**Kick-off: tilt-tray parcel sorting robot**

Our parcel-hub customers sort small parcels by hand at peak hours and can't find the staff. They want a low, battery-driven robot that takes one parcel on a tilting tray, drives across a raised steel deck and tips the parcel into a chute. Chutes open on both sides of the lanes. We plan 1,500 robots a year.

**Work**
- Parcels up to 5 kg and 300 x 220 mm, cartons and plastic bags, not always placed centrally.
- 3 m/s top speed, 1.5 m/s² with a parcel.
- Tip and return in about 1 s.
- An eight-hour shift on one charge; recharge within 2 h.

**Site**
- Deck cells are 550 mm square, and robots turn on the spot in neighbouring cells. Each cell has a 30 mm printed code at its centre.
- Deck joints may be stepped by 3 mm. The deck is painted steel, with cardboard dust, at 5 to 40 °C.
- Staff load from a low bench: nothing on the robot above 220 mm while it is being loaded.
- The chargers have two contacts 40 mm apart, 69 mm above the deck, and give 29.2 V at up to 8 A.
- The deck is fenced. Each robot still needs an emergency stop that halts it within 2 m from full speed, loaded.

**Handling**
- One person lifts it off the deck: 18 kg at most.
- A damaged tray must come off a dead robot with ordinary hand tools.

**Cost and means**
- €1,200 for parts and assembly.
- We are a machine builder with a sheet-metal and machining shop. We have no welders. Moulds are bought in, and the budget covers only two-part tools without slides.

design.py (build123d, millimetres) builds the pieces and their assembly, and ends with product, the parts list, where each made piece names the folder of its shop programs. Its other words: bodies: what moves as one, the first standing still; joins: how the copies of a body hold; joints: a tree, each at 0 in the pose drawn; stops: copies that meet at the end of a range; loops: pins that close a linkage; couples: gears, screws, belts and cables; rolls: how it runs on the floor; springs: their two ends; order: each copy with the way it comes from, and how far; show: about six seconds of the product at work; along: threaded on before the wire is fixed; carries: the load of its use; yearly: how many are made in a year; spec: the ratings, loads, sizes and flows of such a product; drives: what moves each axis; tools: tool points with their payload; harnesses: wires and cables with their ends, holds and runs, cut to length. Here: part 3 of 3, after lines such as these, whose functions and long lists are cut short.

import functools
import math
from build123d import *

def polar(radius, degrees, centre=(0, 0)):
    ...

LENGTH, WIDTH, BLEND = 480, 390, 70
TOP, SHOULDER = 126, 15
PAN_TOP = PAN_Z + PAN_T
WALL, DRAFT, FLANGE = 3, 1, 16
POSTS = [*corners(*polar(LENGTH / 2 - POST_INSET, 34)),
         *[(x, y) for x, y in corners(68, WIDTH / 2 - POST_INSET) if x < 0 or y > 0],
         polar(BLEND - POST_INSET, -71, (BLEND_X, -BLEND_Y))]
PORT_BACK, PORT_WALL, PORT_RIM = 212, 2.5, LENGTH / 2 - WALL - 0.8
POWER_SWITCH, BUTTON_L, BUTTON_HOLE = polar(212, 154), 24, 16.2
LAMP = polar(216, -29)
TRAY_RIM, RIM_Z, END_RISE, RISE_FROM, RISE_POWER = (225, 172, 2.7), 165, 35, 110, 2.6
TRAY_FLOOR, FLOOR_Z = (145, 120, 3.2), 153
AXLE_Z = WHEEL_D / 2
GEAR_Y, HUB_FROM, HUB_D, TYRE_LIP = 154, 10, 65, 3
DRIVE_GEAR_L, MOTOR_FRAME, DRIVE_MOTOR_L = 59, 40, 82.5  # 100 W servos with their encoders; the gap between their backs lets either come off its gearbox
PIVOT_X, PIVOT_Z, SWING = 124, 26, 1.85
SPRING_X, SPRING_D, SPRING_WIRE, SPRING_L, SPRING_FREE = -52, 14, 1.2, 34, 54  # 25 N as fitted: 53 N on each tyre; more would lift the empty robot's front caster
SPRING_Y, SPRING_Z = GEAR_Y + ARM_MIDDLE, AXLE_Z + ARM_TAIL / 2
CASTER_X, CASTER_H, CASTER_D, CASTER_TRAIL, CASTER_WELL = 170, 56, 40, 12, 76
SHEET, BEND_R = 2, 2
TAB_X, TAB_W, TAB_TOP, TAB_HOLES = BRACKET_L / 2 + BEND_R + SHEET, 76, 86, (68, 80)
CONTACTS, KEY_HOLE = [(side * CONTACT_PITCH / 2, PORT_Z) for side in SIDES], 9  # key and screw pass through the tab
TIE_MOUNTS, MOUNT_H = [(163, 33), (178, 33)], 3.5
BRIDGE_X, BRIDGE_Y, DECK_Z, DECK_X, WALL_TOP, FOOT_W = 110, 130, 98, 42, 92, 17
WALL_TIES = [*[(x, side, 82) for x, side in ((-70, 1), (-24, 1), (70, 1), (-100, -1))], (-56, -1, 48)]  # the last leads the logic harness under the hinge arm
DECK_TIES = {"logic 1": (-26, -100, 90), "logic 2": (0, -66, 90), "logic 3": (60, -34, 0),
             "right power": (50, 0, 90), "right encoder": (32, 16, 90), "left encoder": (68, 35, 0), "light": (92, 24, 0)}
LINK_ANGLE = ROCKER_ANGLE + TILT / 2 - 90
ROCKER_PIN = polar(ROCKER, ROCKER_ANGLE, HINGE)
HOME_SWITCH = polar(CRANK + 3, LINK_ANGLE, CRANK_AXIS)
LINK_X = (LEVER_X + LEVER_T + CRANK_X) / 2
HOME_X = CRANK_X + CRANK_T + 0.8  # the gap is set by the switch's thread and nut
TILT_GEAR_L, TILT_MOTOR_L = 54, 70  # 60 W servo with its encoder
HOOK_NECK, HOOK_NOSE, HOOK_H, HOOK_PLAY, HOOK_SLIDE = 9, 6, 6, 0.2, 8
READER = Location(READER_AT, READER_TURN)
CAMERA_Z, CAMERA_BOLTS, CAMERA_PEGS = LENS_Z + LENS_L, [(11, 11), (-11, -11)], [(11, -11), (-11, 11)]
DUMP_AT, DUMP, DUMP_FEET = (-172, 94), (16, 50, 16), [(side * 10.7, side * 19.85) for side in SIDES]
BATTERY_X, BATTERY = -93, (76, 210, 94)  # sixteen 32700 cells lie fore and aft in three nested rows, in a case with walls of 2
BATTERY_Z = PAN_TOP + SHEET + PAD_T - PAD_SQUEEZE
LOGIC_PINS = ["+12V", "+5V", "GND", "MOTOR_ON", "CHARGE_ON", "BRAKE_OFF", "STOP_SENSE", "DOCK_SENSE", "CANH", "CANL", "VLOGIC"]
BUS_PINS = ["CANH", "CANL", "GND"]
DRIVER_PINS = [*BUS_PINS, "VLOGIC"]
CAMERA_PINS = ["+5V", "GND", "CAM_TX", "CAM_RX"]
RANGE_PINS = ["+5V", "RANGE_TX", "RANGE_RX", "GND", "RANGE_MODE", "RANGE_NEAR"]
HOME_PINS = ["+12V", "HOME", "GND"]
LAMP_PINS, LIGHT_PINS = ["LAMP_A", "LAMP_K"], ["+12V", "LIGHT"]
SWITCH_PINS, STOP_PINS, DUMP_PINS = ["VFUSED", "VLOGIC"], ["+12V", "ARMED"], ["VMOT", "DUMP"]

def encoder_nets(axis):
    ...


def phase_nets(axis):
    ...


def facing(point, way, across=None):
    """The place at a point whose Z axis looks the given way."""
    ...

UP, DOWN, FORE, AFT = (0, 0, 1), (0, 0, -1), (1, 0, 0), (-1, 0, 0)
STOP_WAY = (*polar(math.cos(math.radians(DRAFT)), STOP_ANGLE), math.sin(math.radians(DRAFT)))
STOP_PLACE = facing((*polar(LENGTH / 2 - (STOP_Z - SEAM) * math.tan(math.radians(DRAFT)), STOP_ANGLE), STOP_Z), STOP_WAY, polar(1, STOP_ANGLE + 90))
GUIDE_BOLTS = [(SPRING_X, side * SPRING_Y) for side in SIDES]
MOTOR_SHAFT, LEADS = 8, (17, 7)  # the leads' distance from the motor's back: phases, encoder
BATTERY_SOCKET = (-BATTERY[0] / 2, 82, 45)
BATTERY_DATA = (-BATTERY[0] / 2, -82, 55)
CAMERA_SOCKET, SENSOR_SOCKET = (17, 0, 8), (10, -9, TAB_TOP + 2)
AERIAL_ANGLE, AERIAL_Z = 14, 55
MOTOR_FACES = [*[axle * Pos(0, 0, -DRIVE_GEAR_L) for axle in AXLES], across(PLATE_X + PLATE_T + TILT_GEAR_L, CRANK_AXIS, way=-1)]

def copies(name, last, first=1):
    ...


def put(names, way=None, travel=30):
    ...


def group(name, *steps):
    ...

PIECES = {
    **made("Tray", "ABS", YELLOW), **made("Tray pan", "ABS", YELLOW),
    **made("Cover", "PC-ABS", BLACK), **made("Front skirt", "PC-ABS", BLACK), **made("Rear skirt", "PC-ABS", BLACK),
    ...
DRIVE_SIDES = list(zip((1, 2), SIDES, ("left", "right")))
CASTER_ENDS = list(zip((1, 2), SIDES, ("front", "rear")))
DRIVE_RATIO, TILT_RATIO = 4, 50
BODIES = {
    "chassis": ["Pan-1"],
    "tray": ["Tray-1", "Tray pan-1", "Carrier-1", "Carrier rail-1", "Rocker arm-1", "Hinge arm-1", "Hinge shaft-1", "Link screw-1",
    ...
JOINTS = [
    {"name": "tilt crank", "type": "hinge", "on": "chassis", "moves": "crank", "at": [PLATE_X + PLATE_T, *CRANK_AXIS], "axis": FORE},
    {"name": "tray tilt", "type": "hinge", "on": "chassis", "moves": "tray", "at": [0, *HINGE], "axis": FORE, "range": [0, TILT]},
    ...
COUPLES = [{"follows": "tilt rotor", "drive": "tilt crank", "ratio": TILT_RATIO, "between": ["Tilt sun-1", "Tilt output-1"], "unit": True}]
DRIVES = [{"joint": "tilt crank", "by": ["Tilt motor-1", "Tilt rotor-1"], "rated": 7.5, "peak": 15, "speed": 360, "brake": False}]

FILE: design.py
SLEEVES = {"Cover-1": copies("Shell sleeve", 16, 9),
           **{f"{word.title()} skirt-1": [f"Shell sleeve-{k}" for k, (x, _) in enumerate(POSTS, 1) if x * end > 0] for _, end, word in CASTER_ENDS}}
JOINS = [
    ["Tray-1", "Tray pan-1", "glue"], ["Sensor window-1", "Front skirt-1", "glue"], ["Camera window-1", "Camera hood-1", "glue"],
    ["Battery pad-1", "Battery tray-1", "glue"], ["Lamp-1", "Cover-1", "glue"], *[[name, "Pan-1", "glue"] for name in copies("Caster well", 2)],
    ["Tilt sun-1", "Tilt rotor-1", "clamp"],
    # Screws in metal without a spring washer or lock nut come with a dry nylon patch, which doesn't harm the shells; these take thread lock
    *[[name, host, "glue"] for name, host in (("Link screw-1", "Rocker arm-1"), ("Link screw-2", "Crank-1"), ("Set screw-1", "Crank-1"))],
    ["Bearing inner ring-1", "Crank-1", "press"], *[[name, "Link-1", "press"] for name in copies("Link bush", 2)],
    ["Spring pin-1", "Rocker arm-1", "press"], ["Spring pin-2", "Hinge arm-1", "press"], *[[name, "Pan-1", "press"] for name in copies("Dowel", 2)],
    *[[name, shell, "press"] for shell, names in SLEEVES.items() for name in names],
    *[[name, "Front skirt-1", "glue"] for name in copies("Aerial", 2)], *[[name, "Caster bracket-1", "glue"] for name in copies("Tie mount", 2)],
    *[[name, "Tray pan-1", "press"] for name in copies("Tray insert", 4)],  # knurled, and melted in hot
    *[[name, "Bridge-1", "press"] for name in copies("Bridge nut", 6)],
    *[[f"Hinge bush-{n}", f"Hinge block-{n}", "press"] for n in (1, 2)],
]
STOPS, SPRINGS = [], []

for n, side, word in DRIVE_SIDES:
    arm, wheel, spinner, y = f"{word.title()} swing arm-1", f"{word} wheel", f"{word} rotor", side * GEAR_Y
    BODIES[wheel] = [f"{name}-{n}" for name in ("Tyre", "Hub", "Hub cap", "Hub screw", "Wheel key", "Drive output")]
    BODIES[spinner] = [f"Drive rotor-{n}", f"Drive sun-{n}", f"Clamp screw-{n}"]
    JOINTS += [
        {"name": wheel, "type": "hinge", "on": "swing axle", "moves": wheel, "at": [0, y, AXLE_Z], "axis": [0, 1, 0]},
        {"name": spinner, "type": "hinge", "on": "swing axle", "moves": spinner, "at": list(MOTOR_FACES[n - 1].position), "axis": [0, 1, 0]},
    ]
    COUPLES += [{"follows": spinner, "drive": wheel, "ratio": DRIVE_RATIO, "between": [f"Drive sun-{n}", f"Drive output-{n}"], "unit": True}]
    # 0.32 Nm x 4 x 0.95, the peak at the driver's limit of 10 A; 1.5 m/s2 with a parcel asks 0.75 Nm; 4300 degrees a second are 3 m/s
    # The tyres need a friction of 0.39 to brake so, and 0.65 at the rated torque; the casters stay down at the rated torque, with a parcel also at the peak
    DRIVES += [{"joint": wheel, "by": [f"Drive motor-{n}", f"Drive rotor-{n}"], "rated": 1.2, "peak": 2.2, "speed": 4300, "brake": False}]
    STOPS += [{"joint": "swing axle", "at": at, "between": [arm, f"{stop}-{n}"]} for at, stop in ((-SWING, "Droop stop"), (SWING, "Bump stop"))]
    SPRINGS += [{"copy": f"Spring-{n}", "from": ["swing axle", [*GUIDE_BOLTS[n - 1], SPRING_Z]], "to": ["chassis", [*GUIDE_BOLTS[n - 1], SPRING_Z + SPRING_L]]}]
    JOINS += [[f"Tyre-{n}", f"Hub-{n}", "overmould"],
              [f"Drive sun-{n}", f"Drive rotor-{n}", "clamp"],
              [f"Hub screw-{n}", f"Drive output-{n}", "glue"],  # thread lock
              *[[f"{stop}-{n}", f"Guide bolt-{n}", "press"] for stop in ("Droop stop", "Bump stop")],
              [f"Pivot bush-{n}", f"Pivot block-{n}", "press"], [arm, "Pivot shaft-1", "press"], [f"Spring pin-{n + 2}", arm, "press"]]

for n, end, word in CASTER_ENDS:
    swivel, wheel = f"{word} caster swivel", f"{word} caster wheel"
    JOINS += [[name, f"Caster bracket-{n}", "press"] for kind in ("Caster nut", "Standoff") for name in copies(kind, 4 * n, 4 * n - 3)]
    BODIES[swivel], BODIES[wheel] = [f"Caster fork-{n}"], [f"Caster wheel-{n}"]
    JOINTS += [
        {"name": swivel, "type": "hinge", "on": "chassis", "moves": swivel, "at": [end * CASTER_X, 0, CASTER_H - 8], "axis": UP},
        {"name": wheel, "type": "hinge", "on": swivel, "moves": wheel, "at": [end * CASTER_X - CASTER_TRAIL, 0, CASTER_D / 2], "axis": [0, 1, 0]},
    ]


def caster_steps(n, end, word):
    inboard, four = (-end, 0, 0), lambda name: copies(name, 4 * n, 4 * n - 3)
    sensor = [put(copies("Tie mount", 2), UP), put("Distance sensor-1", FORE), put(copies("Sensor screw", 2), inboard, 12)]
    port = [group("port", put("Charging port-1"), put(copies("Charging contact", 2), AFT, 40), put(copies("Contact washer", 2), FORE), put(copies("Contact screw", 2), FORE)),
            put("@port", AFT), put(copies("Port screw", 3), inboard, 12)]
    return [group(f"{word} caster", put(f"Caster bracket-{n}"), put(four("Caster nut"), UP), put(four("Standoff"), DOWN, 70),
                  put([f"Caster {part}-{n}" for part in ("plate", "fork", "wheel")], DOWN, 60), put(four("Caster screw"), DOWN, 65), *(sensor if end > 0 else port)),
            put(f"@{word} caster", UP, 110), put(four("Bracket screw"), UP, 90), put(f"Caster well-{n}", DOWN, 60)]


def drive_steps(n, side, word):
    out, inward = (0, side, 0), (0, -side, 0)
    return [group(f"{word} pivot", put(f"Pivot block-{n}"), put(f"Pivot bush-{n}", out)), put(f"@{word} pivot", out, 40),
            group(f"{word} drive", put(f"{word.title()} swing arm-1"),
                  put([f"Drive {part}-{n}" for part in ("gearbox", "output", "sun")], inward, 50), put(copies("Gearbox screw", 4 * n, 4 * n - 3), out),
                  put([f"Drive motor-{n}", f"Drive rotor-{n}"], inward), put(copies("Motor screw", 2 * n, 2 * n - 1), inward, 105), put(f"Clamp screw-{n}", FORE),
                  put(f"Wheel key-{n}", FORE, 15), group(f"{word} wheel", put(f"Hub-{n}"), {"put": [f"Tyre-{n}"], "in_place": "poured"}),  # injected round the hub
                  put(f"@{word} wheel", out), put(f"Hub cap-{n}", out), put(f"Hub screw-{n}", out)),
            put(f"@{word} drive", out), put(f"Spring pin-{n + 2}", UP)]


ALONG_LINK, AGAINST_LINK = (0, *polar(1, LINK_ANGLE)), (0, *polar(-1, LINK_ANGLE))
ORDER = [
    put("Pan-1"), put(copies("Dowel", 2), UP), put(copies("Board spacer", 5), UP), put("Clamp resistor-1", UP), put(copies("Resistor screw", 2), UP),
    put("Battery tray-1", UP), put(copies("Bracket screw", 10, 9), UP), put("Battery pad-1", UP),
    put(copies("Guide bolt", 2), UP), put(copies("Guide nut", 2), UP, 90), put(copies("Droop stop", 2), UP, 90),
    *[step for caster in CASTER_ENDS for step in caster_steps(*caster)],
    group("code reader", put("Camera hood-1"), put("Camera-1", UP), put("Light ring-1", DOWN, 70), put(copies("Light spacer", 2), DOWN, 70),
          put("Polariser-1", DOWN, 70), put(copies("Light screw", 2), DOWN, 70), put("Camera window-1", DOWN)),
    put("@code reader", UP, 90), put(copies("Bracket screw", 12, 11), UP, 90),
    group("swing axle", put("Pivot shaft-1"), *[step for drive in DRIVE_SIDES for step in drive_steps(*drive)]),
    put("@swing axle", UP, 100), put(copies("Pivot screw", 4), UP),
    put(copies("Wheel housing", 2), UP, 90), put(copies("Bracket screw", 16, 13), UP, 90),
    *[put(copies(name, 2), UP, 60) for name in ("Bump stop", "Spring", "Spring seat", "Lock nut")],
    put(["Driver board-1", "Power board-1"], UP, 90), put(copies("Board screw", 13, 5), UP, 80),
    group("tilt module",
          put("Bridge-1"), put(copies("Bridge nut", 6), UP, 90),
          group("hinge",
                put("Hinge shaft-1"), put("Rocker arm-1", FORE, 40), put("Hinge arm-1", AFT, 40), put(copies("Spring pin", 2), UP),
                *[step for n, way, back in ((1, FORE, AFT), (2, AFT, FORE))
                  for step in (group(f"block {n}", put(f"Hinge block-{n}"), put(f"Hinge bush-{n}", back)), put(f"@block {n}", way))],
                put(copies("Shaft clip", 2), UP)),
          put("@hinge", UP, 60), put(copies("Block screw", 4), (0, 1, 0)),
          group("tilt drive",
                put("Motor plate-1"), group("tilt gearbox", put(["Tilt gearbox-1", "Tilt output-1", "Tilt sun-1"]), put("Crank key-1", ALONG_LINK, 12)),
                put("@tilt gearbox", FORE), put(copies("Tilt screw", 4), AFT),
                put("Home switch-1", AFT, 40), put("Switch nut-1", FORE, 70),
                put(["Tilt motor-1", "Tilt rotor-1"], FORE), put(copies("Motor screw", 6, 5), FORE, 80), put("Clamp screw-3", (0, 1, 0)),
                group("crank", put("Crank-1"), put(["Bearing inner ring-1", "Bearing outer ring-1"], FORE)),
                put("@crank", AFT), put(copies("Bearing washer", 2), AFT), put(copies("Bearing screw", 2), AFT), put("Set screw-1", AGAINST_LINK),
                group("link", put("Link-1"), put("Link bush-1", AFT), put("Link bush-2", FORE)), put("@link", AFT), put("Link screw-2", AFT)),
          put("@tilt drive", DOWN, 120), put(copies("Deck screw", 2), UP), put("Link screw-1", FORE, 16)),
    put("@tilt module", UP, 120), put(copies("Bridge screw", 6) + copies("Plate screw", 2), DOWN),
    {"put": ["Drain strap-1"], "in_place": "threaded"}, put("Drain screw-1", FORE, 130),
    put("Main board-1", UP, 90), put(copies("Board screw", 4), UP, 80),  # after the tilt motor's leads are tied under it
    *[put(name, UP, 120) for name in ("Battery-1", "Battery strap-1", copies("Strap screw", 2))],
    group("front skirt", put("Front skirt-1"), put(SLEEVES["Front skirt-1"], DOWN), put(["Sensor window-1", *copies("Aerial", 2)], AFT)),
    group("rear skirt", put("Rear skirt-1"), put(SLEEVES["Rear skirt-1"], DOWN)),
    put("@front skirt", FORE, 220), put("@rear skirt", AFT, 220), put(copies("Post", 8), UP, 70), put(copies("Post screw", 8), DOWN),
    group("cover", put("Cover-1"), put(SLEEVES["Cover-1"], DOWN), put([*copies("Buffer", 4), "Power switch-1"], UP),
          put([*copies("Buffer nut", 4), "Button nut-1", "Lamp-1"], DOWN, 60), put("Stop button-1", STOP_WAY), put("Button nut-2", -Vector(STOP_WAY))),
    put("@cover", UP, 80), put(copies("Cover screw", 8), UP, 70),
    group("carrier", put("Carrier-1"), put("Carrier rail-1", DOWN), put(copies("Carrier screw", 4), UP)),
    group("tray", put("Tray pan-1"), put(copies("Tray insert", 4), DOWN), put("Tray-1", UP, 70), put("@carrier", DOWN), put(copies("Tray screw", 4), DOWN)),
    {"put": ["@tray"], "path": [[0, -HOOK_SLIDE, 0], [0, 0, 40]]}, put(copies("Rail screw", 2), (0, -1, 0), 70),
]


def plug(board, ref, **more):
    return {"board": f"{board}-1", "ref": ref, **more}


def outlet(copy, by, at, out, row=(0, 1, 0)):
    return {"on": copy, "by": by, "at": list(at), "out": list(out), "row": list(row)}


def wall_tie(n, off):
    x, side, z = WALL_TIES[n]
    return {"tie": "Bridge-1", "at": [x, side * (BRIDGE_Y - SHEET - off), z], "along": FORE}


def deck_tie(name, off):
    x, y, angle = DECK_TIES[name]
    return {"tie": "Bridge-1", "at": [x, y, DECK_Z - SHEET - off], "along": [*polar(1, angle), 0]}


def mount_tie(n, off):
    return {"tie": f"Tie mount-{n}", "at": [*TIE_MOUNTS[n - 1], CASTER_H + SHEET + MOUNT_H + off], "along": [0, 1, 0]}


def wires(nets, size, colours, amps, ends="ab", first=1):
    return [[net, f"{ends[0]}.{first + k}", f"{ends[1]}.{1 + k}", f"{size} {colour}", amps[k] if isinstance(amps, list) else amps]
            for k, (net, colour) in enumerate(zip(nets, colours.split()))]


def lead(name, after, a, b, way, cores, cover=None, **holds):
    """A harness of one run from end a to end b."""
    run = {"via": ["a", *way, "b"], **({"cover": cover} if cover else {})}
    return {"name": name, "after": after, "ends": {"a": a, "b": b}, "holds": holds, "runs": [run], "wires": cores}


def motor_leads(n, axis, face, copy, length, amps, phase_way, encoder_way, phase_holds, encoder_holds):
    places = [face * facing((MOTOR_FRAME / 2 + 4, 0, at - length), FORE) for at in LEADS]
    phases, encoder = (outlet(copy, "lead", p.position, p.z_axis.direction, UP) for p in places)
    return [lead(f"{axis.title()} motor lead", "@tilt module", phases, plug("Driver board", f"J{3 + n}", keyed="labelled"), phase_way,
                 wires(phase_nets(axis), "AWG20 silicone", "yellow green blue", amps), "braid", **phase_holds),
            lead(f"{axis.title()} encoder lead", "@tilt module", encoder, plug("Driver board", f"J{6 + n}", keyed="labelled"), encoder_way,
                 wires(encoder_nets(axis), "AWG28 silicone", "red black white grey violet yellow green blue", [0.08] * 2 + [0.01] * 6), "grey braid", **encoder_holds)]


def aerial_lead(n, side, way):
    inward = (*polar(-1, side * AERIAL_ANGLE), 0)
    film = outlet(f"Aerial-{n}", "lead", (*polar(LENGTH / 2 - WALL - 1, side * AERIAL_ANGLE), AERIAL_Z), inward, UP)
    return {"name": f"Aerial lead {n}", "after": "Post screw-1", "ends": {"a": plug("Main board", f"J{7 + n}", exit=[0, side, 0], keyed="either aerial serves"), "b": film},
            "runs": [["a", *way, "b"]], "cables": [{"kind": "coax 50 ohm", "d": 1.13, "from": "a", "to": "b"}]}


# Wiring
# Rail     source                                            volts  amps  feeds
# VBAT     battery, 15 A fuse                                25.6   12    power board
# CHARGER  rear contacts, 10 A fuse, charge relay            29.2   8     battery
# VMOT     VBAT through the motor relay                      25.6   11    driver board
# VLOGIC   VBAT or CHARGER by diodes, 2 A fuse, power switch 25.6   0.5   converters, charge relay's coil; keeps the driver's logic and the encoders alive
# +12V     power board                                       12     0.3   light ring, home switch, stop loop
# +5V      power board                                       5      0.9   main board, camera, distance sensor
# Right, left and tilt motor: bridges at J3, J4 and J5 of the driver board, by their motor leads; their encoders: J6, J7 and J8, by their encoder leads.
# Camera, light ring, distance sensor, lamp, home switch and aerials: J3 to J9 of the main board, each by its own lead.
# The braking clamp's resistor: J8 of the power board, by its own lead; its thermal fuse opens if the clamp sticks on.
# The stop button (J7 of the power board, stop lead) feeds the coils of the motor relay and the brake relay, for a stop of category 1. When it is struck,
# a capacitor keeps the motor relay in for 1 to 2 s: the wheels brake in line at their rated torque (1.5 m and 1 s from 3 m/s with a parcel), and a crank in mid-stroke
# runs to its nearer dead centre (0.3 s), where the tray's load can't turn it. Then the relay parts all three drives from the battery, whatever the controllers do,
# and puts them on the brake resistors. If the supply fails, those alone stop the robot, in 3 to 4 m. No motor has a holding brake, and the deck is fenced.
BATTERY_ENDS = [(BATTERY_X + x - 2, y, BATTERY_Z + z) for x, y, z in (BATTERY_SOCKET, BATTERY_DATA)]
HARNESSES = [
    *motor_leads(0, "RIGHT", MOTOR_FACES[1], "Drive motor-2", DRIVE_MOTOR_L, 5.5, [82, [42, -28, 66], "t", 150, [60, 75, 84]], [80, [39, -10, 68], "t", 95, [55, 48, 72]],
                 {"t": deck_tie("right power", 2.8)}, {"t": deck_tie("right encoder", 2.6)}),
    *motor_leads(1, "LEFT", MOTOR_FACES[0], "Drive motor-1", DRIVE_MOTOR_L, 5.5, [152, [37, 46, 46], [48, 66, 54], [95, 100, 64]], [83, [43, 25, 66], "t", 65, [87, 44, 78]],
                 {}, {"t": deck_tie("left encoder", 2.6)}),
    *motor_leads(2, "TILT", MOTOR_FACES[2], "Tilt motor-1", TILT_MOTOR_L, 3.5, [98, [170, -10, 66], "t", 105, [158, 95, 66]], [100, [195, -22, 66], "t", 70, [172, 52, 58], [153, 58, 52]],
                 {"t": mount_tie(1, 2.5)}, {"t": mount_tie(2, 2.1)}),
    lead("Home switch lead", "Board screw-1", outlet("Home switch-1", "lead", (HOME_X + 30, *HOME_SWITCH), FORE), plug("Main board", "J7"),
         [120, [126, -56, 46], [130, -52, 85], [140, -48, 101]], wires(HOME_PINS, "AWG26", "brown black blue", 0.02), "sleeve"),
    lead("Camera lead", "@code reader", outlet("Camera-1", "JST GH 4", (READER * Pos(0, 0, CAMERA_Z) * Pos(CAMERA_SOCKET)).position, READER.x_axis.direction, READER.y_axis.direction), plug("Main board", "J3", after="Board screw-1"),
         [102, [94, 33, 74], [116, 17, 78], [128, 12, 101]], wires(CAMERA_PINS, "AWG26", "red black white green", [0.3, 0.3, 0.01, 0.01])),
    lead("Light lead", "@code reader", plug("Light ring", "J1"), plug("Main board", "J4", after="Board screw-1"),
         [37, [74, 24, 88], "t", 60, [122, 25, 98]], wires(LIGHT_PINS, "AWG26", "red black", 0.1), "twisted", t={**deck_tie("light", 1.4), "after": "@tilt module"}),
    lead("Clamp resistor lead", "@tilt module", outlet("Clamp resistor-1", "lead", (DUMP_AT[0], DUMP_AT[1] - DUMP[1] / 2, PAN_TOP + DUMP[2] / 2), (0, -1, 0), FORE), plug("Power board", "J8"),
         [130, [-170, 56, 38], [-165, 72, 70], [-164, 68, 102]], wires(DUMP_PINS, "AWG16 silicone", "red white", 6.5)),
    lead("Distance sensor lead", "Board screw-1", outlet("Distance sensor-1", "JST GH 6", Vector(CASTER_X + TAB_X, 0, 0) + SENSOR_SOCKET, UP), plug("Main board", "J5"),
         [45], wires(RANGE_PINS, "AWG28", "red white green black blue yellow", [0.08, 0.01, 0.01, 0.08, 0.01, 0.01])),
    lead("Drive bus", "Board screw-1", plug("Main board", "J2"), plug("Driver board", "J2"),
         [88, [165, 58, 100]], wires(DRIVER_PINS, "AWG26", "yellow green black red", [0.05, 0.05, 0.15, 0.15]), "twisted"),
    {"name": "Charging harness", "after": "Contact washer-1",
     "ends": {"a": plug("Power board", "J2", keyed="labelled", after="@tilt module"),
              **{end: outlet(f"Contact washer-{n}", "ring M4", (PORT_WALL - PORT_BACK + 1, *CONTACTS[n - 1]), UP, FORE) for n, end in ((1, "plus"), (2, "minus"))}},
     "runs": [["a", 70, [-199, 8, 112], "plus"], ["a", 60, [-200, -18, 112], "minus"]],
     "wires": [["GND", "a.1", "minus.1", "AWG18 silicone black", 8], ["CHARGER", "a.2", "plus.1", "AWG18 silicone red", 8]]},
    aerial_lead(1, 1, [65, [196, 32, 82], [206, 46, 72]]),
    aerial_lead(2, -1, [100, [197, -12, 82], [202, -42, 72]]),
    lead("Motor supply", "Strap screw-1", plug("Power board", "J3", keyed="the only female socket"), plug("Driver board", "J1"),
         [145, [-146, 80, 110], [-128, 118, 88], "t1", 46.5, "t2", 94.5, "t3", 135, [160, 114, 78]], wires(["GND", "VMOT"], "AWG16 silicone", "black red", 11),
         t1=wall_tie(0, 3.2), t2=wall_tie(1, 3.2), t3=wall_tie(2, 3.2)),
    lead("Logic harness", "Board screw-1", plug("Power board", "J4"), plug("Main board", "J1"),
         [115, [-146, -82, 104], [-134, -116, 88], "t1", 62, "t2", 76, [-38, -123, 58], [-33, -119, 84], "t3", 46, "t4", 85, [18, -38, 92], "t5", 100, [112, -32, 92], [128, -29, 102]],
         wires(LOGIC_PINS, "AWG26", "orange red black white grey violet blue brown yellow green pink", [0.2, 0.9, 1.3, *[0.01] * 7, 0.15]), "braid",
         t1=wall_tie(3, 2.6), t2=wall_tie(4, 2.6), **{f"t{n + 2}": deck_tie(f"logic {n}", 2.6) for n in (1, 2, 3)}),
    lead("Battery lead", "Strap screw-1", outlet("Battery-1", "XT30", BATTERY_ENDS[0], AFT), plug("Power board", "J1", keyed="cut to reach"),
         [95, [-166, 86, 82], [-174, 76, 112]], wires(["GND", "PACK"], "AWG16 silicone", "black red", 12)),
    lead("Battery bus", "Strap screw-1", outlet("Battery-1", "JST PH 3", BATTERY_ENDS[1], AFT), plug("Power board", "J6"),
         [75, [-160, -82, 84], [-169, -72, 100]], wires(BUS_PINS, "AWG26", "yellow green black", 0.05), "twisted"),
    lead("Lamp lead", "Strap screw-1", outlet("Lamp-1", "solder", (*LAMP, TOP - WALL - 5), DOWN, FORE), plug("Main board", "J6"),
         [110, [196, -100, 96], [200, -66, 104], [184, -48, 104]], wires(LAMP_PINS, "AWG26", "blue black", 0.01), "twisted"),
    lead("Power switch lead", "Strap screw-1", plug("Power board", "J5"), outlet("Power switch-1", "spade 2.8", (*POWER_SWITCH, TOP - BUTTON_L), DOWN),
         [130, [-200, 58, 102], [-203, 80, 60]], wires(SWITCH_PINS, "AWG24", "red orange", 0.5)),
    lead("Stop lead", "Strap screw-1", plug("Power board", "J7"), outlet("Stop button-1", "spade 2.8", (STOP_PLACE * Pos(0, 0, -BUTTON_L)).position, -Vector(STOP_WAY), UP),
         [120, [-196, -72, 110], [-176, -104, 108]], wires(STOP_PINS, "AWG24", "orange yellow", 0.1)),
]

product = {
    "name": "Tilt-tray parcel sorting robot",
    "yearly": 1500,
    "pieces": PIECES,
    "bodies": BODIES,
    "joins": JOINS,
    "joints": JOINTS,
    "loops": [{"between": ["link", "tray"], "at": [LINK_X, *ROCKER_PIN], "axis": FORE}],
    "couples": COUPLES,
    "drives": DRIVES,
    "stops": [*STOPS, {"joint": "tray tilt", "at": 0, "between": ["Tray pan-1", "Buffer-1"]}],  # the crank's dead centre ends the lift
    "springs": SPRINGS,
    "rolls": {"along": FORE, "wheels": [*[[f"{word} wheel", f"Tyre-{n}"] for n, _, word in DRIVE_SIDES],
                                        *[[f"{word} caster wheel", f"Caster wheel-{n}"] for n, _, word in CASTER_ENDS]]},
    "tools": [{"on": "Tray-1", "at": [0, 0, FLOOR_Z], "payload_kg": 5}],
    "carries": [{"on": ["Tray-1"], "newtons": 50}],
    "harnesses": HARNESSES,
    "order": ORDER,
    "show": [{"move": {"roll": 550}, "seconds": 1.6}, {"move": {"tilt crank": 180}, "seconds": 1.2},
             {"move": {"tilt crank": 360}, "seconds": 1.2}, {"move": {"roll": 1100}, "seconds": 1.6}],
    "spec": {"size": [LENGTH, WIDTH, RIM_Z + END_RISE], "grams": 15000, "volts": 25.6, "watts": 30, "run_hours": 8},
}
